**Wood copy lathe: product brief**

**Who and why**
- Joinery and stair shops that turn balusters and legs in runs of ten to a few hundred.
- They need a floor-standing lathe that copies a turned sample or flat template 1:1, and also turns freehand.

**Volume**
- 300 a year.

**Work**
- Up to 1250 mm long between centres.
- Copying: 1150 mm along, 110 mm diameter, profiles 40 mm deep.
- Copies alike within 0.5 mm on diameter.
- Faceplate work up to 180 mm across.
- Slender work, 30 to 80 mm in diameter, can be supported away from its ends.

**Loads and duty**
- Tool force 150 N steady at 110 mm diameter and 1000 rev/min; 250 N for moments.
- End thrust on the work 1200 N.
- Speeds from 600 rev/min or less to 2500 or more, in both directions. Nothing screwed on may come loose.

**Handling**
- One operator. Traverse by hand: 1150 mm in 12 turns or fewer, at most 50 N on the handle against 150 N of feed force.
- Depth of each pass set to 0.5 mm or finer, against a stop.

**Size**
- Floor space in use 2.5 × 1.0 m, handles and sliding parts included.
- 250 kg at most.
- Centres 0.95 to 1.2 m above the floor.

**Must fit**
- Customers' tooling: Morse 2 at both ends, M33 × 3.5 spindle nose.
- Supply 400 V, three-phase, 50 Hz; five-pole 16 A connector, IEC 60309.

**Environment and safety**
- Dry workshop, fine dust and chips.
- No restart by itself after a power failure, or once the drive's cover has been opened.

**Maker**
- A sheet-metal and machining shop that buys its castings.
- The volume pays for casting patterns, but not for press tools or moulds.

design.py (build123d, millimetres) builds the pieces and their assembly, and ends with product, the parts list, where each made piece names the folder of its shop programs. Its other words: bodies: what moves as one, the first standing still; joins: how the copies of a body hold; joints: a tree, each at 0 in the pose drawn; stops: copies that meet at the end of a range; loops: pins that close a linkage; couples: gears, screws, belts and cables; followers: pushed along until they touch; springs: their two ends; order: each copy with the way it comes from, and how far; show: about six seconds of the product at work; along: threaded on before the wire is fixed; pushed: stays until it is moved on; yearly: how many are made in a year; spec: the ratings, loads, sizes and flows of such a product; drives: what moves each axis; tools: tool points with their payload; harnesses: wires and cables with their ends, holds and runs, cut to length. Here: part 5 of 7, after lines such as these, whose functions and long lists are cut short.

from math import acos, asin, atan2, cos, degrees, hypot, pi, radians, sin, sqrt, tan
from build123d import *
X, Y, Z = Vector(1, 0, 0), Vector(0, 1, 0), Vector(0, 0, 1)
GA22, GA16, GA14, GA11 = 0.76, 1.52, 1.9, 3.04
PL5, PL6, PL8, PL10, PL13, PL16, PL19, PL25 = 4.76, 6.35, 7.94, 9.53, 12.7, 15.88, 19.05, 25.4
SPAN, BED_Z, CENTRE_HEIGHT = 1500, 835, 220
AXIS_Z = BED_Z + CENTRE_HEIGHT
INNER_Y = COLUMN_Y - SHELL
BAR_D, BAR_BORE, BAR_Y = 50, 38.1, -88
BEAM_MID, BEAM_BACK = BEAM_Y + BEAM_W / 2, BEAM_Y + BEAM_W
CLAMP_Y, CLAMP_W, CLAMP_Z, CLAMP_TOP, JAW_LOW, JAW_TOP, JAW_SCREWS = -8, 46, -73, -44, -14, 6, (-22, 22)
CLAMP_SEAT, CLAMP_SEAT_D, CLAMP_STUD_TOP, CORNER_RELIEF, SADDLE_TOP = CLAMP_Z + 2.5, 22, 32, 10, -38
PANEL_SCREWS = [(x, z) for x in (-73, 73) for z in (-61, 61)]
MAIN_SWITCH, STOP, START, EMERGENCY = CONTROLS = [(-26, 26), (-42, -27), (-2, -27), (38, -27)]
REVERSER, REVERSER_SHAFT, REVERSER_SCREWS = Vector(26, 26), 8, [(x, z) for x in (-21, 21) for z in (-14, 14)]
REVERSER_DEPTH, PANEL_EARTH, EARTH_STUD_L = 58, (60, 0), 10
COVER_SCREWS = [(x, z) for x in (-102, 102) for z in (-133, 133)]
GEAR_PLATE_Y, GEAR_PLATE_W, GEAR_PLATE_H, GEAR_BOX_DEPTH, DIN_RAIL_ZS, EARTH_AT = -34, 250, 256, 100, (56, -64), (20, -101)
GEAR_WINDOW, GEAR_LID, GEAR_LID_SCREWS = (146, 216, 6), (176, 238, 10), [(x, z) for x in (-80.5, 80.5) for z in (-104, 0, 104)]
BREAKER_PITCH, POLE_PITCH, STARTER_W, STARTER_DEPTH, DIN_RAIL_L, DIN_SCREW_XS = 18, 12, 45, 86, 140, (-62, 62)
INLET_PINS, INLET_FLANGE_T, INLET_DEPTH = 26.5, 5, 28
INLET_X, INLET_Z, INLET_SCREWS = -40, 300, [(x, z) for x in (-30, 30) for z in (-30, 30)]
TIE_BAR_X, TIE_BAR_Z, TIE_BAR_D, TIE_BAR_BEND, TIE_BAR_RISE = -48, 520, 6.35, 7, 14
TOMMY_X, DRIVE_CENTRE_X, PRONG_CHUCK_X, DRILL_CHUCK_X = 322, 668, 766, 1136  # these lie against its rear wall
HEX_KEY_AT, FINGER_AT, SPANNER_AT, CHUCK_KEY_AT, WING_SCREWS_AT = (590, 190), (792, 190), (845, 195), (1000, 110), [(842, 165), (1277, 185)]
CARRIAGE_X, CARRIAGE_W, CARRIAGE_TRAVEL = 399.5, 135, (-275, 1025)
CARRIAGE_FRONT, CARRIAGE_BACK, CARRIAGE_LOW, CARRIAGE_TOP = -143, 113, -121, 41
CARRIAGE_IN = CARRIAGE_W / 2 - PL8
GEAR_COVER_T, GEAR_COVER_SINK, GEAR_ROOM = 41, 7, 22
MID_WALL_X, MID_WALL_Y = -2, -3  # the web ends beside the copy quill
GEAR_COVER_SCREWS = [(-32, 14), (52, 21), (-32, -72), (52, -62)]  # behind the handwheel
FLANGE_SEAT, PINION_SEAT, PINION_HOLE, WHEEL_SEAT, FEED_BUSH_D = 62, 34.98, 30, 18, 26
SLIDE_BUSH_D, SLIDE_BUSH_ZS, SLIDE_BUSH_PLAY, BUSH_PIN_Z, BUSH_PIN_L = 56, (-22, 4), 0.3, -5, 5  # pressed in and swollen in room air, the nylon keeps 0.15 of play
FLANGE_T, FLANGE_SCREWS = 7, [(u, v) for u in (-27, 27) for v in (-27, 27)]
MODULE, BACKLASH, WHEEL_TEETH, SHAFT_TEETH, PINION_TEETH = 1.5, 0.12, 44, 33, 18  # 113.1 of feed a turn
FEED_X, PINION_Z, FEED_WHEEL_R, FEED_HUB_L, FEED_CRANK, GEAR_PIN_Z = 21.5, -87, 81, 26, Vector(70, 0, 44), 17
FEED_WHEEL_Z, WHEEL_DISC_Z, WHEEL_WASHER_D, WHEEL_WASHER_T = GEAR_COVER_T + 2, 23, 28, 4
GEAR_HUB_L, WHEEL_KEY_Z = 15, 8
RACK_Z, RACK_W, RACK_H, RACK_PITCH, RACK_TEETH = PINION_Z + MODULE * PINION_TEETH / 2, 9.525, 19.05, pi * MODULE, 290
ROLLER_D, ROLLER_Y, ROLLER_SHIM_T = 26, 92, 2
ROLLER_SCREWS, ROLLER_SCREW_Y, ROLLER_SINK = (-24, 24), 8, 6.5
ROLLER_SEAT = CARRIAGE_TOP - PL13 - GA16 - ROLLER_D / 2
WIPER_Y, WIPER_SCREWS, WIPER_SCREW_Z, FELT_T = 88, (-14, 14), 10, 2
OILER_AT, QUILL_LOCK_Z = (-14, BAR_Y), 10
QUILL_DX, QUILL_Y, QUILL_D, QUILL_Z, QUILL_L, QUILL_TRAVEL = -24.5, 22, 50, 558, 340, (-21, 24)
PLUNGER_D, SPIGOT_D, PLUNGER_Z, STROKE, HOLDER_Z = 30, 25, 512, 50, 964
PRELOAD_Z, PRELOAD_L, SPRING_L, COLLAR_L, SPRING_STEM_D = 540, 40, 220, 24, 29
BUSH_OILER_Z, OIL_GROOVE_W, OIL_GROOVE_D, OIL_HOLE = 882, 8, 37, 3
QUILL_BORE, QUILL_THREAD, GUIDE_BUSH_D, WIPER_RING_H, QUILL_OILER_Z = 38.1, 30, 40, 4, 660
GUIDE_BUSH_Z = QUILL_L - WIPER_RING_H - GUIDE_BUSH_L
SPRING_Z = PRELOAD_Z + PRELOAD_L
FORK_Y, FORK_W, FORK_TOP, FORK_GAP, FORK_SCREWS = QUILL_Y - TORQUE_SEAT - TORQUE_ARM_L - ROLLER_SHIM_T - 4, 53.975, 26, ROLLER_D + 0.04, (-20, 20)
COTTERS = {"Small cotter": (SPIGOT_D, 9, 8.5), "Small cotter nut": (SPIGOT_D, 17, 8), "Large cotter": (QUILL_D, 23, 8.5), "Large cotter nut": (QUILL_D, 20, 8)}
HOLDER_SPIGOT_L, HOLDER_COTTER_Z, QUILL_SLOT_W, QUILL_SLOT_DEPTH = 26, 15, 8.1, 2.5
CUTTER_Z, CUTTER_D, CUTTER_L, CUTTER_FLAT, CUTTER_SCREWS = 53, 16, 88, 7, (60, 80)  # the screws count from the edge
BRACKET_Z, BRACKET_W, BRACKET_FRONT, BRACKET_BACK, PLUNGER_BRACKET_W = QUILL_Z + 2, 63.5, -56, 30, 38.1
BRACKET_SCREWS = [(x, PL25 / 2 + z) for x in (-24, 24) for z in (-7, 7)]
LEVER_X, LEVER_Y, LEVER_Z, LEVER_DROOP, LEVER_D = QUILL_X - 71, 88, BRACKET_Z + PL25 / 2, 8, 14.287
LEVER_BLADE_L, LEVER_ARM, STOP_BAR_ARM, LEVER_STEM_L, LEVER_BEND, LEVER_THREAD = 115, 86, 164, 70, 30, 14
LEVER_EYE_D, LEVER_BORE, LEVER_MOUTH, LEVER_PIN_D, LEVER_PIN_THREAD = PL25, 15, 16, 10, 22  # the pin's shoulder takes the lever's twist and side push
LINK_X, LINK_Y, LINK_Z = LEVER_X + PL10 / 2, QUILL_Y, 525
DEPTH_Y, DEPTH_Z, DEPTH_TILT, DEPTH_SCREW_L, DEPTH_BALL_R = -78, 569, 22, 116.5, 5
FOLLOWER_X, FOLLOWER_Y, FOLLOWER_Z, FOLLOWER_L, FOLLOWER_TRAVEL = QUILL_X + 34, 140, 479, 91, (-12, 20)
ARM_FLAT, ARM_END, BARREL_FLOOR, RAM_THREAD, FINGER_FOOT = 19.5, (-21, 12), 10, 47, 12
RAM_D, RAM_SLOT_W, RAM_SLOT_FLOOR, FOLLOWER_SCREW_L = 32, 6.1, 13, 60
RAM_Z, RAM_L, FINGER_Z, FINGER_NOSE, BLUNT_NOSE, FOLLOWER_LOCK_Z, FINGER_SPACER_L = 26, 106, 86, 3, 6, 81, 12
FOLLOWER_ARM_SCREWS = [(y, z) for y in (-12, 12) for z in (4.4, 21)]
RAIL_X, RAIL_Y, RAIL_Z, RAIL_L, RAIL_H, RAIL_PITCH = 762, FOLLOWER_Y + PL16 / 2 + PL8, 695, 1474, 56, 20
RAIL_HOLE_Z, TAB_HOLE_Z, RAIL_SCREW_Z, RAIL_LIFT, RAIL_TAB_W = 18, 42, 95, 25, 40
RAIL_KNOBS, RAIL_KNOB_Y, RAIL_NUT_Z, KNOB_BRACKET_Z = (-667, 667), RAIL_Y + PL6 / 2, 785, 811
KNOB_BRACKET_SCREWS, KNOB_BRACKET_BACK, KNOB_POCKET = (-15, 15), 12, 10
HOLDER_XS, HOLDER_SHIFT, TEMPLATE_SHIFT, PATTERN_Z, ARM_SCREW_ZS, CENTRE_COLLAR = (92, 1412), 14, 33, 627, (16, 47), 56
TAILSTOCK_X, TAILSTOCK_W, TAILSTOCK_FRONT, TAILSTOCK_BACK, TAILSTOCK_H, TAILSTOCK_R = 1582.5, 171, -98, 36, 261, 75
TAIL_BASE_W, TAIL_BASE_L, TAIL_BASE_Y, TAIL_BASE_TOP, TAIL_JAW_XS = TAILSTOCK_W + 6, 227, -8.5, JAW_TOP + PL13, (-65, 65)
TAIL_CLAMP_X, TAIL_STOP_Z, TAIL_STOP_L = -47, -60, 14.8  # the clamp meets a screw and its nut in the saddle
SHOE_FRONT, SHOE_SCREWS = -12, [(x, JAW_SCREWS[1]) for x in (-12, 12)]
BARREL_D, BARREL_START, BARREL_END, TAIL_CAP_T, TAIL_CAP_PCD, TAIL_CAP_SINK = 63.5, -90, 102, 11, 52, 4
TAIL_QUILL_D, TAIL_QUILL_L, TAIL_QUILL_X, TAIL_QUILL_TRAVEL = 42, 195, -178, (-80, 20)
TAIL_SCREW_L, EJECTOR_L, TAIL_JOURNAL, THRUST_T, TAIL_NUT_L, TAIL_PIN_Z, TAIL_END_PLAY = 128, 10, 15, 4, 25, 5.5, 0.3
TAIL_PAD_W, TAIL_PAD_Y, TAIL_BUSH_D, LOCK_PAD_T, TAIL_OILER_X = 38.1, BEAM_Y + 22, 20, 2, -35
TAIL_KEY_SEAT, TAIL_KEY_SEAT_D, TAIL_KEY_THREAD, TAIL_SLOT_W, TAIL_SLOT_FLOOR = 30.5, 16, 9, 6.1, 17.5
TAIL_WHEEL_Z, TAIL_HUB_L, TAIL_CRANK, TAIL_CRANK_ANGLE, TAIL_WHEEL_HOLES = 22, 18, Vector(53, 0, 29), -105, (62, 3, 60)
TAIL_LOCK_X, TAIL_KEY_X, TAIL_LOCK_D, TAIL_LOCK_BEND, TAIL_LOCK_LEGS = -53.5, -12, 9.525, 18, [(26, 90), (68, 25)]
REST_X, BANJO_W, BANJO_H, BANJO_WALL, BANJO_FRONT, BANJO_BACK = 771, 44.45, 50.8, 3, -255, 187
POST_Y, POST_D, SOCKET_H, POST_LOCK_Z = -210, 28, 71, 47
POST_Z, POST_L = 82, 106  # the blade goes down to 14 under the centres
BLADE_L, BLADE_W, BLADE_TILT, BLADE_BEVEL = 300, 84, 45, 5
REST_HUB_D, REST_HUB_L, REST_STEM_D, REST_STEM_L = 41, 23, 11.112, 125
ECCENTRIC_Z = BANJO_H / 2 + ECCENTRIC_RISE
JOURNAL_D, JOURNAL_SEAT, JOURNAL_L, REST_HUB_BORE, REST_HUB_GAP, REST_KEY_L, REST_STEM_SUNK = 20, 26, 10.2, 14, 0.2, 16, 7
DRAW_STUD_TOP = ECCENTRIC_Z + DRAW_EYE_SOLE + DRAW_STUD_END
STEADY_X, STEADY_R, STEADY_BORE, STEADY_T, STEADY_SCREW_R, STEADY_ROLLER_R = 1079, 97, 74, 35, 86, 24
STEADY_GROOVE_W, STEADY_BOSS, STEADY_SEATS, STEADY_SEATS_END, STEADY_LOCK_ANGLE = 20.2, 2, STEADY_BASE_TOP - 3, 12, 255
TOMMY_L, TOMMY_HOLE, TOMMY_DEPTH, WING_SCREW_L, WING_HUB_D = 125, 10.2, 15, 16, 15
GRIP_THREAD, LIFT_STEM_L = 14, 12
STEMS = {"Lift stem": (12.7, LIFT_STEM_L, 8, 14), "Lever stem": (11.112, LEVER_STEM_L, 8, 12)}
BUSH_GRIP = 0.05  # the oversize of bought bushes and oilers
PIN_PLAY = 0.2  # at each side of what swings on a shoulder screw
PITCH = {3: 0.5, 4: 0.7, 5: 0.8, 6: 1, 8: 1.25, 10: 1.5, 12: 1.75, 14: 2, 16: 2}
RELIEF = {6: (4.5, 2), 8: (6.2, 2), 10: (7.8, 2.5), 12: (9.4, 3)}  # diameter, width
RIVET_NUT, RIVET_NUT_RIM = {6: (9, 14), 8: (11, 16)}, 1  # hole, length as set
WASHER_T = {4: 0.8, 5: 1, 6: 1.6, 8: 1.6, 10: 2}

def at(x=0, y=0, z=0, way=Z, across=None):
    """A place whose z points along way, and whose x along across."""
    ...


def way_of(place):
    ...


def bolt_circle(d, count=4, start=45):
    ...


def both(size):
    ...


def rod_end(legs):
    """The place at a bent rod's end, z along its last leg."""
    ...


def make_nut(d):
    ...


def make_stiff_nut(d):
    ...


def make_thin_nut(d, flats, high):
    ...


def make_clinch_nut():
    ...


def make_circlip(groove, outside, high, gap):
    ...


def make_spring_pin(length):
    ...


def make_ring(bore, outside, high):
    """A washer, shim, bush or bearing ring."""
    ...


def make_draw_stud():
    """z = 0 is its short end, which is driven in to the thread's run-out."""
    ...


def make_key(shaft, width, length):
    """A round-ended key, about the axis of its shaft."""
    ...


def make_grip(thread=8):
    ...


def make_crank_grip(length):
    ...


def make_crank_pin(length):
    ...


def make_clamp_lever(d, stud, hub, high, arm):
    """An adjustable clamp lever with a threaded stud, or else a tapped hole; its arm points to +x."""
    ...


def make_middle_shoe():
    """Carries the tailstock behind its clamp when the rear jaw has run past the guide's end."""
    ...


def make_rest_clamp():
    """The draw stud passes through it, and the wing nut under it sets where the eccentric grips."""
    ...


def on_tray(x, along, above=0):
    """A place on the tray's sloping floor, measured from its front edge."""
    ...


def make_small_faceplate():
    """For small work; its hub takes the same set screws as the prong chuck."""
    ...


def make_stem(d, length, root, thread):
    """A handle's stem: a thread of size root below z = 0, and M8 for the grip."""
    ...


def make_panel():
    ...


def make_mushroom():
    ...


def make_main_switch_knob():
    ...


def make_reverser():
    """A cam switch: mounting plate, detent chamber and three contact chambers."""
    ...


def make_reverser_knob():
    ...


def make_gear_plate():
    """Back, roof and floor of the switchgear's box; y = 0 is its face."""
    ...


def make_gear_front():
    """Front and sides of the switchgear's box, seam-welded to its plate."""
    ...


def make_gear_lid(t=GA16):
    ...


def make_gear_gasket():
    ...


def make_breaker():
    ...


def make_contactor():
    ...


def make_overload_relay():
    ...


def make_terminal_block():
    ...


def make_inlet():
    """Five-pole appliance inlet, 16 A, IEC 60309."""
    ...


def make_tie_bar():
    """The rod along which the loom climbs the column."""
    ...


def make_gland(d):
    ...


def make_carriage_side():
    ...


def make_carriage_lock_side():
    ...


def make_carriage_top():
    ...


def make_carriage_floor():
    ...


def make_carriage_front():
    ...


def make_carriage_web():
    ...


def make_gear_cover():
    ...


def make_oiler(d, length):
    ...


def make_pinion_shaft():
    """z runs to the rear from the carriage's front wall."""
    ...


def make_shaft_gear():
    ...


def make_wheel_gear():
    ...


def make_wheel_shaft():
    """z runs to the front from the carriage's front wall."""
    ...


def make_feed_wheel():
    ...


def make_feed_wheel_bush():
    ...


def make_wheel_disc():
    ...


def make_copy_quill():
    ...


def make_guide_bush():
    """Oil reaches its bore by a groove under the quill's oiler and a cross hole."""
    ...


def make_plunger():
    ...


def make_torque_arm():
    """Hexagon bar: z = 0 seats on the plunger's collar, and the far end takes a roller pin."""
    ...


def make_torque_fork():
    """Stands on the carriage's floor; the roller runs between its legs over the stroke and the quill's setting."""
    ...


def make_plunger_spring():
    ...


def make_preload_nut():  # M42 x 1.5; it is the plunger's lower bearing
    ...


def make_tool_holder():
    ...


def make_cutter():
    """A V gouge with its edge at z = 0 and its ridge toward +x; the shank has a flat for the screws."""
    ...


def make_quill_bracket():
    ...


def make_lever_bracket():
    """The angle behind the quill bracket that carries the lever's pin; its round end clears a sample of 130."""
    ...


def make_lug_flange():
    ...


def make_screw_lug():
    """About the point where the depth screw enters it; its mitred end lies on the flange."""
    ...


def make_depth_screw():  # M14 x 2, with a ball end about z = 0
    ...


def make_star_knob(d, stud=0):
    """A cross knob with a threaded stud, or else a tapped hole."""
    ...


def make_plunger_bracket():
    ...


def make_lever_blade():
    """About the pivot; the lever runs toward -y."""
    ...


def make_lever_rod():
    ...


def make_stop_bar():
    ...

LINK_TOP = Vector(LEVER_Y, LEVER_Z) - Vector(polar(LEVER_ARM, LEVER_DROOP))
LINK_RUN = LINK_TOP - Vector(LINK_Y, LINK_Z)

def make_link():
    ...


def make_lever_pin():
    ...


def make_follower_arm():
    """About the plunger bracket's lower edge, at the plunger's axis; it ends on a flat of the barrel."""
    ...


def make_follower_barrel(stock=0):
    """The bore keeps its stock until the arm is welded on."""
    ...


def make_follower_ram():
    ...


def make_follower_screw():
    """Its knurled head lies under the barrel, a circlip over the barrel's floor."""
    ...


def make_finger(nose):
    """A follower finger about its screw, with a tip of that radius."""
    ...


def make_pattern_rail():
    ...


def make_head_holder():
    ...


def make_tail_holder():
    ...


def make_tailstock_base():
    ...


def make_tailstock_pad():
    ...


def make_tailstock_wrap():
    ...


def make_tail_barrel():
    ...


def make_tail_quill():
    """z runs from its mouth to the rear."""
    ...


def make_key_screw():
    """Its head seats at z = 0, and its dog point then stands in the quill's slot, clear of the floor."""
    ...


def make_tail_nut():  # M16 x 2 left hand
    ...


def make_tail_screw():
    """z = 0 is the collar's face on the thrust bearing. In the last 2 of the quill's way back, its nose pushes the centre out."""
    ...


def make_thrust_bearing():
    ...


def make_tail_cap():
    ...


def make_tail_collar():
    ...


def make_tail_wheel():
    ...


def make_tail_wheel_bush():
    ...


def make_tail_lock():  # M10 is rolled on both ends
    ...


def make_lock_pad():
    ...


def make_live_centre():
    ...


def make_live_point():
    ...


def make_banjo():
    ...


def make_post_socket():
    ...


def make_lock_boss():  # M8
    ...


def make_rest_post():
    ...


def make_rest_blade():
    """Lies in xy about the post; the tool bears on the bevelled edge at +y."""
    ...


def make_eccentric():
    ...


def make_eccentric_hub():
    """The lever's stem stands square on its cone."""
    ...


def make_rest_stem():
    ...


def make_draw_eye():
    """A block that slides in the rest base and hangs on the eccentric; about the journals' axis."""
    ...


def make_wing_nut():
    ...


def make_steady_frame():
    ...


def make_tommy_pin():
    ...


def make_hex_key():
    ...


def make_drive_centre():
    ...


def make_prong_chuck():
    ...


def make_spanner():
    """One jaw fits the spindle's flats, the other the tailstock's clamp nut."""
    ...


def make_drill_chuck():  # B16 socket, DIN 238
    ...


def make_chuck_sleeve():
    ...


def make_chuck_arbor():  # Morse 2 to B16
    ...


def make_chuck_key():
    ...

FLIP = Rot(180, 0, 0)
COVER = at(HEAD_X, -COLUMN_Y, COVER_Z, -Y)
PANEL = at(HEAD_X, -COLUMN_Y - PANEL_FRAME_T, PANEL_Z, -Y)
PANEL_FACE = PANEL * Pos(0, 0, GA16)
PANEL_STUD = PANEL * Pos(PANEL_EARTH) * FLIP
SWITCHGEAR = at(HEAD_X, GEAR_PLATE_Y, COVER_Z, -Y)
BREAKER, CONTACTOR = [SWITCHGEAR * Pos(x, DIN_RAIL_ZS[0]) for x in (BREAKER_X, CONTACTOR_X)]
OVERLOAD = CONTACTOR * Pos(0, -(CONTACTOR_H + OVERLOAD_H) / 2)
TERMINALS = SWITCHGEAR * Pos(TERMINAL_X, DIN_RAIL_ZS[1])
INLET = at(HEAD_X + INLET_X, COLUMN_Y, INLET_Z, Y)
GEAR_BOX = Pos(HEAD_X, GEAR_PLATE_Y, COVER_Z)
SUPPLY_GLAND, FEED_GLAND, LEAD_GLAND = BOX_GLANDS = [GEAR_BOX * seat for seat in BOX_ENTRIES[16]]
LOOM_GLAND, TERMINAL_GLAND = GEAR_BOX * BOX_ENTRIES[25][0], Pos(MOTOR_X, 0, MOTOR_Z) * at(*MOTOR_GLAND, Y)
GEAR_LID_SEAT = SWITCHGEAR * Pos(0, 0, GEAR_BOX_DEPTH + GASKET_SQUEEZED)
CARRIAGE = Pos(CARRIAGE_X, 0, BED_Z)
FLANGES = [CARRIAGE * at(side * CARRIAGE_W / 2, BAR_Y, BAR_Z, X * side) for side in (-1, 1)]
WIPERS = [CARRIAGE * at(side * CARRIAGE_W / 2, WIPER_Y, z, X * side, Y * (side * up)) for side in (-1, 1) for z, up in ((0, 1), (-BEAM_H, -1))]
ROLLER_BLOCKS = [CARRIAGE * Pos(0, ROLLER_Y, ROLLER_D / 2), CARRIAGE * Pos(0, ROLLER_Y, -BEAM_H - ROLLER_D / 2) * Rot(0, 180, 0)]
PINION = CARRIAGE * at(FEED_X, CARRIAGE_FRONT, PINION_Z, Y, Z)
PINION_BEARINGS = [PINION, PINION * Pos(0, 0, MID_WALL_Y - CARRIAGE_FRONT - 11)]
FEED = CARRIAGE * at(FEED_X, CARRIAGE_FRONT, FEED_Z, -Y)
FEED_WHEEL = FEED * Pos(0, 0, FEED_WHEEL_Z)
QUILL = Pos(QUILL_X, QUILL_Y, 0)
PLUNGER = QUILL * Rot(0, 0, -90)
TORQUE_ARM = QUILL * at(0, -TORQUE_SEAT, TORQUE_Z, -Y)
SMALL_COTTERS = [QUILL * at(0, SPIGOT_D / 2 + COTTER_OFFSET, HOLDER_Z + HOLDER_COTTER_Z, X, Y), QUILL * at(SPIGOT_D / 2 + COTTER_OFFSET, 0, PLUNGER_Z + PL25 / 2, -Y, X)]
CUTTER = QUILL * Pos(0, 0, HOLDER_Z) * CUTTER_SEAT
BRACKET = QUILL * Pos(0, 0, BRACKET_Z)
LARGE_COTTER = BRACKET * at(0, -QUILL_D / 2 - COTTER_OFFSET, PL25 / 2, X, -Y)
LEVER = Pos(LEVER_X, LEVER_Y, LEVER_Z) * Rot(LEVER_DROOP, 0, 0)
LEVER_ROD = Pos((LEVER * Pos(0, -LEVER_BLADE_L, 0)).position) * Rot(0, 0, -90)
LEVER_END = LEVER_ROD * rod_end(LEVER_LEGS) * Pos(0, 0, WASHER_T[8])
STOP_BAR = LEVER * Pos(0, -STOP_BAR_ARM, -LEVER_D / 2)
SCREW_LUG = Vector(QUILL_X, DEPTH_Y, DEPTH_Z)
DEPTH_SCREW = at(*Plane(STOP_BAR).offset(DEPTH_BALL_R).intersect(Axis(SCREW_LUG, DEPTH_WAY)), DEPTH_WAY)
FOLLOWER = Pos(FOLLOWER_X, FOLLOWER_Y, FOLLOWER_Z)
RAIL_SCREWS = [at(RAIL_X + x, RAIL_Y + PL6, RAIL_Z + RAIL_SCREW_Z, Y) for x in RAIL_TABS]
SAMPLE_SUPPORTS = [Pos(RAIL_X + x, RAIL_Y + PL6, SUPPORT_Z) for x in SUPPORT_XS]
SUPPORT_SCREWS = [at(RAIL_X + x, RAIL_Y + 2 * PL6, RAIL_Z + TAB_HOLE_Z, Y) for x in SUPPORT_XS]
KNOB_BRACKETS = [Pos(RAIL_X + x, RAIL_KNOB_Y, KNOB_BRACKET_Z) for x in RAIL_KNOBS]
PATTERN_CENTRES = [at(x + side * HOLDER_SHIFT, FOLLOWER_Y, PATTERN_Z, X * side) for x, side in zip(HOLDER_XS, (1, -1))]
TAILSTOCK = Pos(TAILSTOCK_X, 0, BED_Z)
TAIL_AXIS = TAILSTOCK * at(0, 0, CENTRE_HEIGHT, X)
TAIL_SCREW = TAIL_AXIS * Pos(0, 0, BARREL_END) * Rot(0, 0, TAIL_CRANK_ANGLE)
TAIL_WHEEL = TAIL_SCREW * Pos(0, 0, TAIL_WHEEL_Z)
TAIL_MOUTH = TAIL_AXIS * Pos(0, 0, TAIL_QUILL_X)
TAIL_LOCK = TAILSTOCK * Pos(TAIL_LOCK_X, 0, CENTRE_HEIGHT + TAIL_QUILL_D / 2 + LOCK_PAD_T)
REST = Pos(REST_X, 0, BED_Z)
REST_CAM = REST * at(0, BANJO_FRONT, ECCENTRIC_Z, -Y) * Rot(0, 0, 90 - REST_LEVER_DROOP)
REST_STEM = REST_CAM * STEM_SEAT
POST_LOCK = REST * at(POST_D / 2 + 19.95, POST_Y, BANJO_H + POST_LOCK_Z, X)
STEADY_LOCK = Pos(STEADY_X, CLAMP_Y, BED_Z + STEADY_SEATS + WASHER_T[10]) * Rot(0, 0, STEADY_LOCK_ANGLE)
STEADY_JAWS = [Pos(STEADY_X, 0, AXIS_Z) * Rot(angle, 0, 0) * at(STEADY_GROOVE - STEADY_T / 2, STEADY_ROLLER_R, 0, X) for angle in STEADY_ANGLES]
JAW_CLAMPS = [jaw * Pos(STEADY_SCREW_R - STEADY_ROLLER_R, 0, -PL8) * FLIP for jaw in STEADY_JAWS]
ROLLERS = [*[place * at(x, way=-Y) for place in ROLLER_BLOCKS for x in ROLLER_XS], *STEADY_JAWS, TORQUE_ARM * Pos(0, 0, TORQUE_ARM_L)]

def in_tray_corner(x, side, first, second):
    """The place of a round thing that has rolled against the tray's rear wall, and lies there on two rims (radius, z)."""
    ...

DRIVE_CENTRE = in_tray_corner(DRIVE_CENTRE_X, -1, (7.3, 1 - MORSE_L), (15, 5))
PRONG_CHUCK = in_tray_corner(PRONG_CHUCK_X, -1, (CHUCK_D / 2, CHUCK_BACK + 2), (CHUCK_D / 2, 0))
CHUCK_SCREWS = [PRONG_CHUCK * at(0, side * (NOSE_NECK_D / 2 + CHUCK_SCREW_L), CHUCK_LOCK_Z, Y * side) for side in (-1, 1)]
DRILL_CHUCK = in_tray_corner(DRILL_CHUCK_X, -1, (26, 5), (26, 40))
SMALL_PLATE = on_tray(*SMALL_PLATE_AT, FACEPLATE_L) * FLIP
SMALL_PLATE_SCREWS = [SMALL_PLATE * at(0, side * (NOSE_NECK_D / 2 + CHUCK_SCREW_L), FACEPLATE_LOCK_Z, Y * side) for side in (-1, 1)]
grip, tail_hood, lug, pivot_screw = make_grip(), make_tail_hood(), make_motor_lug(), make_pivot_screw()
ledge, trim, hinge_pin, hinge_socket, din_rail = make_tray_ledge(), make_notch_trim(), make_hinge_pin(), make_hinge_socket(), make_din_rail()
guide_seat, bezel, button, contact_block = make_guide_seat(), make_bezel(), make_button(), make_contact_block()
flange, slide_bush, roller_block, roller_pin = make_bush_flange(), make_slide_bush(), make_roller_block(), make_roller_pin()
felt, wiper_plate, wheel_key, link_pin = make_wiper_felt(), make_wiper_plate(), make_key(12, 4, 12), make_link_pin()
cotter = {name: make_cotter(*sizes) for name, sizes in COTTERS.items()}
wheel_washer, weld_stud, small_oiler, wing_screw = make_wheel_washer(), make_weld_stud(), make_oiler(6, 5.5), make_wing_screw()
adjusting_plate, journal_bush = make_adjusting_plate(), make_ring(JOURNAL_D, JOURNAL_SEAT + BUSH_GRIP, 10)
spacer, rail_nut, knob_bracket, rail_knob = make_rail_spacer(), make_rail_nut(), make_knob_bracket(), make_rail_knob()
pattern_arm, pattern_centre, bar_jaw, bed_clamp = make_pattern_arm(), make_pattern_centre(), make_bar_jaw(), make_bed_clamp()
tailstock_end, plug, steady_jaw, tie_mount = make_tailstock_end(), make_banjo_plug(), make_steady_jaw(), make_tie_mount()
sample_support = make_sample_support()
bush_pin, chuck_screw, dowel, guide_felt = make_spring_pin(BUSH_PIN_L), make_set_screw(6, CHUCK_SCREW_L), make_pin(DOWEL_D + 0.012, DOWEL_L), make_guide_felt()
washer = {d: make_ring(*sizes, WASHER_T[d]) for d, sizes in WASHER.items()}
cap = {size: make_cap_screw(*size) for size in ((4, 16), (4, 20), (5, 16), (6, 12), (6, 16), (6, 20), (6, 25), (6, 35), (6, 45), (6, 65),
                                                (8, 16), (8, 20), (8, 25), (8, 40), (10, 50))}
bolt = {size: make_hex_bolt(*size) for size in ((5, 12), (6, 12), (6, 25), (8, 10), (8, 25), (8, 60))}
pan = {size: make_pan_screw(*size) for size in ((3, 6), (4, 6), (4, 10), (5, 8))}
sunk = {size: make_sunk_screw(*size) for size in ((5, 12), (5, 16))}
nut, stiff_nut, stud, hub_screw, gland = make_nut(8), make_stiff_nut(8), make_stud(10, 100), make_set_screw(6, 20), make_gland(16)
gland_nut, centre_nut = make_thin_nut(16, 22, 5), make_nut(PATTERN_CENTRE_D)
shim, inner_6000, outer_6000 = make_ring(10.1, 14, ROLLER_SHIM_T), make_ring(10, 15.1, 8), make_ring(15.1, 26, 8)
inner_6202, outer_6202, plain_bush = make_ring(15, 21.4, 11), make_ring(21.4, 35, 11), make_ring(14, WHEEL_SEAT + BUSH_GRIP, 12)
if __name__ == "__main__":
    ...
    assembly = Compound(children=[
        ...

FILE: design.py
        PANEL * make_panel(),  # Control panel-1
        *[PANEL_FACE * Pos(x, y) * pan[4, 10] for x, y in PANEL_SCREWS],  # Panel screw

        PANEL_FACE * Pos(MAIN_SWITCH) * bezel,  # Main switch bezel-1
        PANEL_FACE * Pos(MAIN_SWITCH) * make_main_switch_knob(),  # Main switch knob-1
        PANEL_FACE * Pos(REVERSER) * make_reverser_knob(),  # Reversing knob-1
        *[PANEL_FACE * Pos(REVERSER + screw) * pan[3, 6] for screw in REVERSER_SCREWS],  # Reversing switch screw
        PANEL_FACE * Pos(STOP) * bezel,  # Stop bezel-1
        PANEL_FACE * Pos(STOP) * button,  # Stop button-1
        PANEL_FACE * Pos(START) * bezel,  # Start bezel-1
        PANEL_FACE * Pos(START) * button,  # Start button-1
        PANEL_FACE * Pos(EMERGENCY) * bezel,  # Emergency stop bezel-1
        PANEL_FACE * Pos(EMERGENCY) * make_mushroom(),  # Emergency stop button-1
        PANEL * Pos(MAIN_SWITCH) * contact_block,  # Main switch-1
        PANEL * Pos(REVERSER) * make_reverser(),  # Reversing switch-1
        PANEL * Pos(STOP) * contact_block,  # Stop contact-1
        PANEL * Pos(START) * contact_block,  # Start contact-1
        PANEL * Pos(EMERGENCY) * contact_block,  # Emergency stop contact-1
        PANEL_STUD * weld_stud,  # Panel earth stud-1
        PANEL_STUD * Pos(0, 0, EARTH_STUD_L) * pan[4, 6],  # Panel earth screw-1
        GEAR_BOX * make_gear_plate(),  # Switchgear plate-1
        GEAR_BOX * make_gear_front(),  # Switchgear front-1
        SWITCHGEAR * Pos(0, 0, GEAR_BOX_DEPTH) * make_gear_gasket(),  # Switchgear gasket-1
        GEAR_LID_SEAT * make_gear_lid(),  # Switchgear lid-1
        *[GEAR_LID_SEAT * Pos(x, y, GA16) * pan[4, 10] for x, y in GEAR_LID_SCREWS],  # Switchgear lid screw
        *[SWITCHGEAR * Pos(0, y) * din_rail for y in DIN_RAIL_ZS],  # DIN rail
        *[SWITCHGEAR * Pos(x, y, 1) * pan[4, 6] for y in DIN_RAIL_ZS for x in DIN_SCREW_XS],  # DIN rail screw
        BREAKER * make_breaker(),  # Circuit breaker-1
        CONTACTOR * make_contactor(),  # Contactor-1
        OVERLOAD * make_overload_relay(),  # Overload relay-1
        TERMINALS * make_terminal_block(),  # Terminal block-1
        *[place * washer[5] for place in (SWITCHGEAR * Pos(EARTH_AT), *[COVER * Pos(x, y, GA16) for x, y in COVER_SCREWS])],  # Earth washer
        SWITCHGEAR * Pos(*EARTH_AT, WASHER_T[5]) * pan[5, 8],  # Earth screw-1
        SWITCHGEAR * Pos(*EARTH_AT, -GA14) * FLIP * make_clinch_nut(),  # Earth nut-1
        *[place * gland for place in (*BOX_GLANDS, TERMINAL_GLAND)],  # Cable gland
        *[place * Pos(0, 0, -GA14) * FLIP * gland_nut for place in BOX_GLANDS],  # Gland nut
        LOOM_GLAND * make_gland(25),  # Loom gland-1
        LOOM_GLAND * Pos(0, 0, -GA14) * FLIP * make_thin_nut(25, 32, 6),  # Loom gland nut-1
        INLET * make_inlet(),  # Supply inlet-1
        *[INLET * Pos(x, y, INLET_FLANGE_T) * pan[4, 10] for x, y in INLET_SCREWS],  # Inlet screw
        Pos(TIE_BAR_X, -INNER_Y, TIE_BAR_Z) * Rot(0, 0, 90) * make_tie_bar(),  # Tie bar-1

        CARRIAGE * Pos(-CARRIAGE_W / 2, 0, 0) * make_carriage_lock_side(),  # Carriage left side-1
        CARRIAGE * Pos(CARRIAGE_IN, 0, 0) * make_carriage_side(),  # Carriage right side-1
        CARRIAGE * Pos(0, 0, CARRIAGE_TOP - PL13) * make_carriage_top(),  # Carriage top-1
        CARRIAGE * Pos(0, 0, CARRIAGE_LOW) * make_carriage_floor(),  # Carriage floor-1
        CARRIAGE * Pos(0, CARRIAGE_FRONT, 0) * make_carriage_front(),  # Carriage front-1
        CARRIAGE * Pos(0, MID_WALL_Y, 0) * make_carriage_web(),  # Carriage web-1
        CARRIAGE * Pos(0, CARRIAGE_FRONT, 0) * make_gear_cover(),  # Gear cover-1
        *[CARRIAGE * at(x, CARRIAGE_FRONT - GEAR_COVER_T + GEAR_COVER_SINK, z, -Y) * cap[6, 45] for x, z in GEAR_COVER_SCREWS],  # Gear cover screw
        CARRIAGE * Pos(*OILER_AT, CARRIAGE_TOP) * make_oiler(8, 10),  # Oiler-1
        *[place * flange for place in FLANGES],  # Bush flange
        *[place * slide_bush for place in FLANGES],  # Slide bush
        *[place * Pos(0, 0, SLIDE_BUSH_ZS[1] - FELT_T) * guide_felt for place in FLANGES],  # Guide felt
        *[place * at(FLANGE_SEAT / 2 - 0.2, 0, BUSH_PIN_Z, -X) * bush_pin for place in FLANGES],  # Slide bush pin
        *[place * Pos(u, v, FLANGE_T) * sunk[5, 16] for place in FLANGES for u, v in FLANGE_SCREWS],  # Flange screw
        *[place * roller_block for place in ROLLER_BLOCKS],  # Roller block
        *[place * Pos(0, ROLLER_SCREW_Y, ROLLER_SEAT) * adjusting_plate for place in ROLLER_BLOCKS],  # Adjusting plate
        *[place * Pos(x, ROLLER_SCREW_Y, CARRIAGE_TOP - ROLLER_D / 2 - ROLLER_SINK) * cap[6, 20] for place in ROLLER_BLOCKS for x in ROLLER_SCREWS],  # Roller block screw
        *[place * roller_pin for place in ROLLERS],  # Roller pin
        *[place * shim for place in ROLLERS],  # Roller shim
        *[place * Pos(0, 0, ROLLER_SHIM_T) * inner_6000 for place in ROLLERS],  # Roller inner
        *[place * Pos(0, 0, ROLLER_SHIM_T) * outer_6000 for place in ROLLERS],  # Roller outer
        *[place * felt for place in WIPERS],  # Wiper felt
        *[place * Pos(0, 0, FELT_T) * wiper_plate for place in WIPERS],  # Wiper plate
        *[place * Pos(x, WIPER_SCREW_Z, FELT_T + GA16) * pan[4, 10] for place in WIPERS for x in WIPER_SCREWS],  # Wiper screw
        PINION * make_pinion_shaft(),  # Pinion shaft-1
        *[place * inner_6202 for place in PINION_BEARINGS],  # Pinion bearing inner
        *[place * outer_6202 for place in PINION_BEARINGS],  # Pinion bearing outer
        PINION * Pos(0, 0, -GEAR_HUB_L / 2) * wheel_key,  # Gear key-1
        PINION * make_shaft_gear(),  # Shaft gear-1
        PINION * Pos(0, 0, -GEAR_HUB_L - 1) * make_circlip(11.5, 16, 1, 2),  # Gear circlip-1
        *[FEED * Pos(0, 0, z) * plain_bush for z in (-12, GEAR_COVER_T - 12)],  # Wheel shaft bush
        FEED * make_wheel_shaft(),  # Wheel shaft-1
        FEED * Rot(0, 0, 180 / WHEEL_TEETH) * make_wheel_gear(),  # Wheel gear-1
        FEED * at(-12, 0, GEAR_PIN_Z, X) * make_spring_pin(24),  # Gear pin-1
        FEED_WHEEL * make_feed_wheel(),  # Feed handwheel-1
        FEED_WHEEL * make_feed_wheel_bush(),  # Feed handwheel bush-1
        FEED_WHEEL * Pos(0, 0, WHEEL_DISC_Z) * make_wheel_disc(),  # Handwheel disc-1
        FEED_WHEEL * Pos(0, 0, WHEEL_KEY_Z) * wheel_key,  # Handwheel key-1
        FEED_WHEEL * Pos(0, 0, FEED_HUB_L) * wheel_washer,  # Handwheel washer-1
        FEED_WHEEL * Pos(0, 0, FEED_HUB_L + WHEEL_WASHER_T) * sunk[5, 12],  # Handwheel screw-1
        FEED_WHEEL * Pos(FEED_CRANK) * make_crank_pin(80),  # Feed crank pin-1
        FEED_WHEEL * Pos(FEED_CRANK) * make_crank_grip(80),  # Feed crank grip-1

        QUILL * Pos(0, 0, QUILL_Z) * make_copy_quill(),  # Copy quill-1
        QUILL * at(QUILL_SLOT_DEPTH - QUILL_D / 2 - 25, 0, BED_Z + QUILL_LOCK_Z, -X) * bolt[8, 25],  # Quill lock screw-1
        QUILL * Pos(0, 0, QUILL_Z + GUIDE_BUSH_Z) * make_guide_bush(),  # Plunger bush-1
        QUILL * Pos(0, 0, QUILL_Z + QUILL_L - WIPER_RING_H) * make_ring(PLUNGER_D - 0.04, GUIDE_BUSH_D + 0.1, WIPER_RING_H),  # Plunger wiper-1
        QUILL * at(-QUILL_D / 2, 0, QUILL_OILER_Z, -X) * small_oiler,  # Quill oiler-1
        QUILL * at(0.3 - QUILL_D / 2, 0, BUSH_OILER_Z, X) * make_ring(OIL_HOLE, 6 + BUSH_GRIP, 5.5),  # Bush oiler-1
        PLUNGER * Pos(0, 0, PLUNGER_Z) * make_plunger(),  # Plunger-1
        TORQUE_ARM * make_torque_arm(),  # Torque arm-1
        CARRIAGE * Pos(QUILL_DX, FORK_Y, 0) * make_torque_fork(),  # Torque fork-1
        *[CARRIAGE * at(QUILL_DX + x, FORK_Y, CARRIAGE_LOW + ROLLER_SINK, -Z) * cap[6, 20] for x in FORK_SCREWS],  # Fork screw
        PLUNGER * Pos(0, 0, HOLDER_Z + HOLDER_SPIGOT_L / 2) * make_key(SPIGOT_D, 6, 18),  # Holder key-1
        QUILL * Pos(0, 0, SPRING_Z) * make_plunger_spring(),  # Plunger spring-1
        QUILL * Pos(0, 0, PRELOAD_Z) * make_preload_nut(),  # Preload nut-1
        QUILL * Pos(0, 0, HOLDER_Z) * make_tool_holder(),  # Tool holder-1
        CUTTER * make_cutter(),  # Cutter-1
        *[CUTTER * at(CUTTER_FLAT + 10, 0, -back, X) * bolt[8, 10] for back in CUTTER_SCREWS],  # Cutter screw
        *[place * cotter["Small cotter"] for place in SMALL_COTTERS],  # Small cotter
        *[place * FLIP * cotter["Small cotter nut"] for place in SMALL_COTTERS],  # Small cotter nut
        *[place * Pos(0, 0, COTTERS["Small cotter"][1]) * cap[8, 25] for place in SMALL_COTTERS],  # Small cotter screw
        LARGE_COTTER * cotter["Large cotter"],  # Large cotter-1
        LARGE_COTTER * FLIP * cotter["Large cotter nut"],  # Large cotter nut-1
        LARGE_COTTER * Pos(0, 0, COTTERS["Large cotter"][1]) * cap[8, 40],  # Large cotter screw-1
        BRACKET * make_quill_bracket(),  # Quill bracket-1
        BRACKET * make_lever_bracket(),  # Lever bracket-1
        *[BRACKET * at(x, BRACKET_BACK + PL8, z, Y) * cap[5, 16] for x, z in BRACKET_SCREWS],  # Lever bracket screw
        BRACKET * Pos(0, BRACKET_FRONT, 0) * make_lug_flange(),  # Lug flange-1
        *[BRACKET * at(x, BRACKET_FRONT - PL5, z, -Y) * bolt[5, 12] for x, z in BRACKET_SCREWS],  # Lug flange screw
        Pos(SCREW_LUG) * Rot(DEPTH_TILT, 0, 0) * make_screw_lug(),  # Depth screw lug-1
        DEPTH_SCREW * make_depth_screw(),  # Depth screw-1
        DEPTH_SCREW * Pos(0, 0, DEPTH_SCREW_L) * make_star_knob(8),  # Depth knob-1
        QUILL * Pos(0, 0, PLUNGER_Z) * make_plunger_bracket(),  # Plunger bracket-1
        LEVER * make_lever_blade(),  # Lever plate-1
        LEVER * at(PL10 / 2 + PIN_PLAY, 0, 0, -X) * make_lever_pin(),  # Lever pin-1
        LEVER * at(PL10 / 2 + PIN_PLAY + PL8, 0, 0, X) * make_stiff_nut(LEVER_PIN_D),  # Lever pin nut-1
        LEVER_ROD * make_lever_rod(),  # Lever rod-1
        LEVER_END * FLIP * washer[8],  # Lever washer-1
        LEVER_END * make_stem(*STEMS["Lever stem"]),  # Lever stem-1
        LEVER_END * Pos(0, 0, LEVER_STEM_L) * grip,  # Lever grip-1
        STOP_BAR * make_stop_bar(),  # Stop bar-1
        at(LINK_X + PIN_PLAY, LINK_Y, LINK_Z, X, Vector(0, LINK_RUN.X, LINK_RUN.Y)) * make_link(),  # Link-1
        at(LINK_X, LINK_TOP.X, LINK_TOP.Y, X) * link_pin,  # Link pin-1
        at(LINK_X + PL5 + 2 * PIN_PLAY, LINK_Y, LINK_Z, -X) * link_pin,  # Link pin-2
        Pos(FOLLOWER_X, QUILL_Y, PLUNGER_Z) * make_follower_arm(),  # Follower arm-1
        *[at(FOLLOWER_X + PL10, QUILL_Y + y, PLUNGER_Z + z, X) * cap[5, 16] for y, z in FOLLOWER_ARM_SCREWS],  # Follower arm screw
        FOLLOWER * make_follower_barrel(),  # Follower barrel-1
        FOLLOWER * make_follower_screw(),  # Follower screw-1
        FOLLOWER * Pos(0, 0, BARREL_FLOOR) * Rot(0, 0, -90) * make_circlip(8, 16, 1, 6.8),  # Follower clip-1
        FOLLOWER * Pos(0, 0, RAM_Z) * make_follower_ram(),  # Follower ram-1
        FOLLOWER * at(0, RAM_SLOT_FLOOR + 12, FOLLOWER_LOCK_Z, Y) * bolt[6, 12],  # Follower key screw-1
        FOLLOWER * Pos(0, 0, RAM_Z + FINGER_Z) * make_finger(FINGER_NOSE),  # Follower finger-1
        FOLLOWER * at(0, PL5, RAM_Z + FINGER_Z, Y) * make_ring(6.4, 10, FINGER_SPACER_L),  # Finger spacer-1
        FOLLOWER * at(0, PL5 + FINGER_SPACER_L, RAM_Z + FINGER_Z, Y) * bolt[6, 25],  # Finger screw-1

        Pos(RAIL_X, RAIL_Y, RAIL_Z) * make_pattern_rail(),  # Pattern rail-1
        *[place * Pos(0, 0, BEAM_BACK - RAIL_Y - PL6) * spacer for place in RAIL_SCREWS],  # Rail spacer
        *[place * washer[8] for place in RAIL_SCREWS],  # Rail washer
        *[place * Pos(0, 0, WASHER_T[8]) * bolt[8, 60] for place in RAIL_SCREWS],  # Rail screw
        *[Pos(RAIL_X + x, RAIL_KNOB_Y, RAIL_NUT_Z) * Rot(0, 0, angle) * rail_nut for x, angle in zip(RAIL_KNOBS, (0, 180))],  # Rail nut
        *[place * knob_bracket for place in KNOB_BRACKETS],  # Knob bracket
        *[place * at(x, KNOB_BRACKET_BACK, PL19 / 2, Y) * cap[6, 65] for place in KNOB_BRACKETS for x in KNOB_BRACKET_SCREWS],  # Knob bracket screw
        *[place * Pos(0, 0, PL19) * rail_knob for place in KNOB_BRACKETS],  # Rail knob
        *[place * at(0, 0, KNOB_POCKET - 0.1, -Z) * stiff_nut for place in KNOB_BRACKETS],  # Knob stop nut
        Pos(HOLDER_XS[0], RAIL_Y, RAIL_Z + RAIL_HOLE_Z) * make_head_holder(),  # Head pattern holder-1
        Pos(HOLDER_XS[1], RAIL_Y, RAIL_Z + RAIL_HOLE_Z) * make_tail_holder(),  # Tail pattern holder-1
        *[at(x + dx, RAIL_Y + PL6, RAIL_Z + RAIL_HOLE_Z, Y) * cap[8, 16] for x in HOLDER_XS for dx in both(RAIL_PITCH / 2)],  # Pattern holder screw
        *[Pos(place.position) * pattern_arm for place in PATTERN_CENTRES],  # Pattern arm
        *[Pos(place.position) * at(0, -PL16 / 2, z, -Y) * bolt[6, 25] for place in PATTERN_CENTRES for z in ARM_SCREW_ZS],  # Pattern arm screw
        *[place * pattern_centre for place in PATTERN_CENTRES],  # Pattern centre
        *[place * Pos(0, 0, -10) * FLIP * centre_nut for place in PATTERN_CENTRES],  # Pattern centre nut
        *[place * sample_support for place in SAMPLE_SUPPORTS],  # Sample support
        *[place * washer[8] for place in SUPPORT_SCREWS],  # Sample support washer
        *[place * Pos(0, 0, WASHER_T[8]) * cap[8, 20] for place in SUPPORT_SCREWS],  # Sample support screw

        TAILSTOCK * Pos(0, 0, JAW_TOP) * make_tailstock_base(),  # Tailstock base-1
        TAILSTOCK * Pos(0, TAIL_PAD_Y, 0) * make_tailstock_pad(),  # Tailstock pad-1
        *[TAILSTOCK * Pos(x, 0, 0) * tailstock_end for x in both((TAILSTOCK_W - PL5) / 2)],  # Tailstock end
        TAILSTOCK * make_tailstock_wrap(),  # Tailstock wrap-1
        TAIL_AXIS * make_tail_barrel(),  # Tail barrel-1
        *[TAILSTOCK * Pos(x, BAR_Y, 0) * bar_jaw for x in TAIL_JAW_XS],  # Guide jaw
        *[TAILSTOCK * Pos(x, BAR_Y + y, TAIL_BASE_TOP) * cap[6, 25] for x in TAIL_JAW_XS for y in JAW_SCREWS],  # Tail jaw screw
        TAILSTOCK * Pos(0, BAR_Y, 0) * make_middle_shoe(),  # Middle shoe-1
        *[TAILSTOCK * Pos(x, BAR_Y + y, TAIL_BASE_TOP) * cap[6, 25] for x, y in SHOE_SCREWS],  # Shoe screw
        *[Pos(x, 0, BED_Z) * bed_clamp for x in (TAILSTOCK_X + TAIL_CLAMP_X, STEADY_X)],  # Bed clamp
        *[Pos(x, CLAMP_Y, BED_Z + CLAMP_STUD_TOP) * stud for x in (TAILSTOCK_X + TAIL_CLAMP_X, STEADY_X)],  # Clamp stud
        *[Pos(x, CLAMP_Y, BED_Z + z) * washer[10] for x, z in ((TAILSTOCK_X + TAIL_CLAMP_X, TAIL_BASE_TOP), (STEADY_X, STEADY_SEATS))],  # Clamp washer
        TAILSTOCK * Pos(TAIL_CLAMP_X, CLAMP_Y, TAIL_BASE_TOP + WASHER_T[10]) * make_nut(10),  # Tail clamp nut-1
        TAIL_MOUTH * make_tail_quill(),  # Tail quill-1
        TAIL_MOUTH * Pos(0, 0, TAIL_QUILL_L - TAIL_NUT_L) * make_tail_nut(),  # Tail feed nut-1
        TAIL_MOUTH * FLIP * make_live_centre(),  # Live centre-1
        TAIL_MOUTH * FLIP * make_live_point(),  # Live centre point-1
        TAILSTOCK * at(TAIL_KEY_X, TAIL_KEY_SEAT, CENTRE_HEIGHT, Y) * make_key_screw(),  # Tail key screw-1
        TAILSTOCK * at(TAIL_OILER_X, BARREL_D / 2, CENTRE_HEIGHT, Y) * small_oiler,  # Quill oiler-2
        TAIL_SCREW * make_tail_screw(),  # Tail feed screw-1
        TAIL_AXIS * Pos(0, 0, BARREL_END) * make_tail_cap(),  # Tail cap-1
        TAIL_AXIS * Pos(0, 0, BARREL_END) * make_thrust_bearing(),  # Tail thrust bearing-1
        *[TAIL_AXIS * Pos(u, v, BARREL_END + TAIL_CAP_T - TAIL_CAP_SINK) * cap[4, 16] for u, v in bolt_circle(TAIL_CAP_PCD)],  # Tail cap screw
        TAIL_SCREW * make_tail_collar(),  # Tail collar-1
        TAIL_WHEEL * make_tail_wheel(),  # Tail handwheel-1
        TAIL_WHEEL * make_tail_wheel_bush(),  # Tail handwheel bush-1
        TAIL_WHEEL * at(-TAIL_BUSH_D / 2, 0, TAIL_PIN_Z, X) * make_spring_pin(TAIL_BUSH_D),  # Handwheel pin-1
        TAIL_WHEEL * Pos(TAIL_CRANK) * make_crank_pin(62),  # Tail crank pin-1
        TAIL_WHEEL * Pos(TAIL_CRANK) * make_crank_grip(62),  # Tail crank grip-1
        TAIL_LOCK * Pos(0, 0, -LOCK_PAD_T) * make_lock_pad(),  # Tail lock pad-1
        TAIL_LOCK * make_tail_lock(),  # Tail lock lever-1
        TAIL_LOCK * rod_end(TAIL_LOCK_LEGS) * Pos(0, 0, -GRIP_THREAD) * make_grip(10),  # Tail lock grip-1

        REST * make_banjo(),  # Rest base-1
        *[REST * Pos(0, y, ECCENTRIC_Z) * plug for y in (BANJO_FRONT + PL10 / 2, BANJO_BACK - PL10 / 2)],  # Rest base plug
        REST * Pos(0, POST_Y, BANJO_H) * make_post_socket(),  # Post socket-1
        REST * at(POST_D / 2 + 0.5, POST_Y, BANJO_H + POST_LOCK_Z, X) * make_lock_boss(),  # Post lock boss-1
        REST * Pos(0, POST_Y, POST_Z) * make_rest_post(),  # Rest post-1
        REST * Pos(0, POST_Y, POST_Z + POST_L) * Rot(BLADE_TILT, 0, 0) * make_rest_blade(),  # Tool rest-1
        POST_LOCK * make_clamp_lever(8, 20, 17, 24, 58),  # Post lock lever-1
        *[REST * at(0, y, ECCENTRIC_Z, way) * journal_bush for y, way in ((BANJO_FRONT, Y), (BANJO_BACK, -Y))],  # Eccentric bush
        REST_CAM * make_eccentric(),  # Eccentric shaft-1

        REST_CAM * Pos(0, 0, REST_HUB_L / 2) * make_key(REST_HUB_BORE, 5, REST_KEY_L),  # Eccentric key-1
        REST_CAM * make_eccentric_hub(),  # Eccentric hub-1
        REST_CAM * Pos(0, 0, REST_HUB_L) * wheel_washer,  # Handwheel washer-2
        REST_CAM * Pos(0, 0, REST_HUB_L + WHEEL_WASHER_T) * sunk[5, 12],  # Eccentric screw-1
        REST_STEM * make_rest_stem(),  # Rest lever stem-1
        REST_STEM * Pos(0, 0, REST_STEM_L) * grip,  # Rest lever grip-1
        REST * Pos(0, CLAMP_Y, ECCENTRIC_Z) * make_draw_eye(),  # Draw eye-1
        REST * Pos(0, CLAMP_Y, DRAW_STUD_TOP) * make_draw_stud(),  # Draw stud-1
        REST * make_rest_clamp(),  # Rest clamp-1
        REST * at(0, CLAMP_Y, CLAMP_SEAT, -Z) * washer[10],  # Clamp washer-3
        REST * at(0, CLAMP_Y, CLAMP_SEAT - WASHER_T[10], -Z) * make_wing_nut(),  # Rest wing nut-1

        Pos(STEADY_X, 0, AXIS_Z) * make_steady_frame(),  # Steady frame-1
        Pos(STEADY_X, BAR_Y, BED_Z) * bar_jaw,  # Guide jaw-3
        *[Pos(STEADY_X, BAR_Y + y, BED_Z + STEADY_SEATS) * cap[6, 20] for y in JAW_SCREWS],  # Steady jaw screw
        STEADY_LOCK * make_clamp_lever(10, 0, 24, 46, 68),  # Steady clamp lever-1
        *[place * steady_jaw for place in STEADY_JAWS],  # Steady slide
        *[place * washer[8] for place in JAW_CLAMPS],  # Steady slide washer
        *[place * Pos(0, 0, WASHER_T[8]) * cap[8, 20] for place in JAW_CLAMPS],  # Steady slide screw

        in_tray_corner(TOMMY_X, 1, (5, 1), (14, TOMMY_L)) * make_tommy_pin(),  # Tommy pin-1
        on_tray(*HEX_KEY_AT, 3) * Rot(0, 0, 160) * Rot(-90, 0, 0) * make_hex_key(),  # Hex key-1
        DRIVE_CENTRE * make_drive_centre(),  # Drive centre-1
        PRONG_CHUCK * make_prong_chuck(),  # Prong chuck-1
        *[place * chuck_screw for place in CHUCK_SCREWS],  # Chuck set screw
        SMALL_PLATE * make_small_faceplate(),  # Small faceplate-1
        *[place * chuck_screw for place in SMALL_PLATE_SCREWS],  # Small faceplate screw
        on_tray(*FINGER_AT) * Rot(0, 0, -90) * Rot(90, 0, 0) * make_finger(BLUNT_NOSE),  # Blunt finger-1
        *[on_tray(x, y, WING_HUB_D / 2) * at(way=-Y) * wing_screw for x, y in WING_SCREWS_AT],  # Template screw
        on_tray(*SPANNER_AT) * make_spanner(),  # Spanner-1
        on_tray(*CHUCK_KEY_AT, 9.93) * Rot(0, -6.8, 0) * at(way=-X) * Rot(0, 0, 4) * Pos(0, 0, -20) * make_chuck_key(),  # Chuck key-1
        DRILL_CHUCK * make_drill_chuck(),  # Drill chuck-1
        DRILL_CHUCK * make_chuck_sleeve(),  # Drill chuck sleeve-1
        DRILL_CHUCK * Pos(0, 0, -8) * make_chuck_arbor(),  # Chuck arbor-1
    ])


# ---------------------------------------------------------------- Product

def male(d, start, end, pitch=None):
    """A thread between two points, or two heights on the piece's z axis."""
    start, end = [list(p) if hasattr(p, "__iter__") else [0, 0, p] for p in (start, end)]
    return {"male": True, "d": d, "pitch": pitch or PITCH[d], "from": start, "to": end}


def female(d, start, end, pitch=None):
    return {**male(d, start, end, pitch), "male": False}


def down_thread(mouth):
    """A bought part's M4 hole, 8 deep."""
    return female(4, mouth, Vector(mouth) - Z * 8)


def rivet_nut_threads(d):
    length = RIVET_NUT[d][1]
    return [female(d, d - length, -length)]


def stem_threads(name):
    _, length, root, thread = STEMS[name]
    return [male(root, -thread, -RELIEF[root][1]), male(8, length + RELIEF[8][1], length + GRIP_THREAD)]


def made(material, finish, *names, **more):
    return {name: {"folder": name.lower().replace(" ", "_").replace("-", ""), "material": material, "finish": finish, **more} for name in names}


def standard(sizes):
    return {name: {"bought": size, **({"finish": "blackened steel"} if size[:7] in ("ISO4762", "ISO4026") else {})} for size, names in sizes.items() for name in names}


def bought(what, material, finish, *names, **more):
    return {name: {"bought": what, "material": material, "finish": finish, **more} for name in names}


def panel_device(what, bezel, block, button, finish):
    return {**bought(what, "zinc", "chrome", bezel, threads=[male(22, -14, 0, 1)]), **bought(what, "PA6", PLASTIC, block, threads=[female(22, 0, -14, 1)]),
            **bought(what, "PA6", finish, button)}


def copies(name, last, first=1):
    return [f"{name}-{k}" for k in range(first, last + 1)]


def ones(*names):
    return [name if name[0] == "@" or name[-1].isdigit() else f"{name}-1" for name in names]


def put(what, way=None, travel=0, **more):
    step = {"put": ones(what) if isinstance(what, str) else ones(*what), **more}
    return {**step, "from": list(way), "travel": travel} if travel else step


def group(name, *steps):
    return {"group": name, "steps": list(steps)}


def joins(kind, first, *others):
    return [[*ones(first, other), kind] for other in others]


def joint(name, kind, on, moves, place, axis, limits=None, **more):
    point = place.position if isinstance(place, Location) else place
    return {"name": name, "type": kind, "on": on, "moves": moves, "at": list(point), "axis": list(axis), **({"range": limits} if limits else {}), **more}


S235, S355, DC01, C45, FREE_CUTTING = "mild steel S235", "structural steel S355", "steel DC01", "steel C45", "free-cutting steel 11SMnPb30"
IRON, DUCTILE, ALLOY, BRONZE = "cast iron", "ductile iron", "aluminium 6061-T6", "phosphor bronze"
GREY, RED, BLACK, PLASTIC = "#a7b0b0 paint", "#d2232a paint", "black paint", "black plastic"
ZINC, YELLOW_ZINC, BLACKENED, BRIGHT = "zinc steel", "#b5a67c steel", "blackened steel", "steel"
MOTOR_TYPE = "three-phase motor IEC 90S B3, 400 V 1.1 kW 1400 rpm"
FEED_PER_DEGREE = RACK_PITCH * PINION_TEETH / 360
FEED_GEARING = WHEEL_TEETH / SHAFT_TEETH
TRAY_UP = way_of(on_tray(0, 0))


def wheel_turn(travel):
    """Degrees of the feed handwheel for so much carriage travel."""
    return travel / FEED_PER_DEGREE / FEED_GEARING


def lever_swing(stroke):
    """Degrees by which the copy lever goes down for so much plunger stroke."""
    dy, dz = LEVER_Y - LINK_Y, LEVER_Z - LINK_Z + stroke
    reach = hypot(dy, dz)
    return degrees(atan2(dz, dy) - acos((LEVER_ARM ** 2 + reach ** 2 - LINK_RUN.length ** 2) / (2 * LEVER_ARM * reach))) - LEVER_DROOP
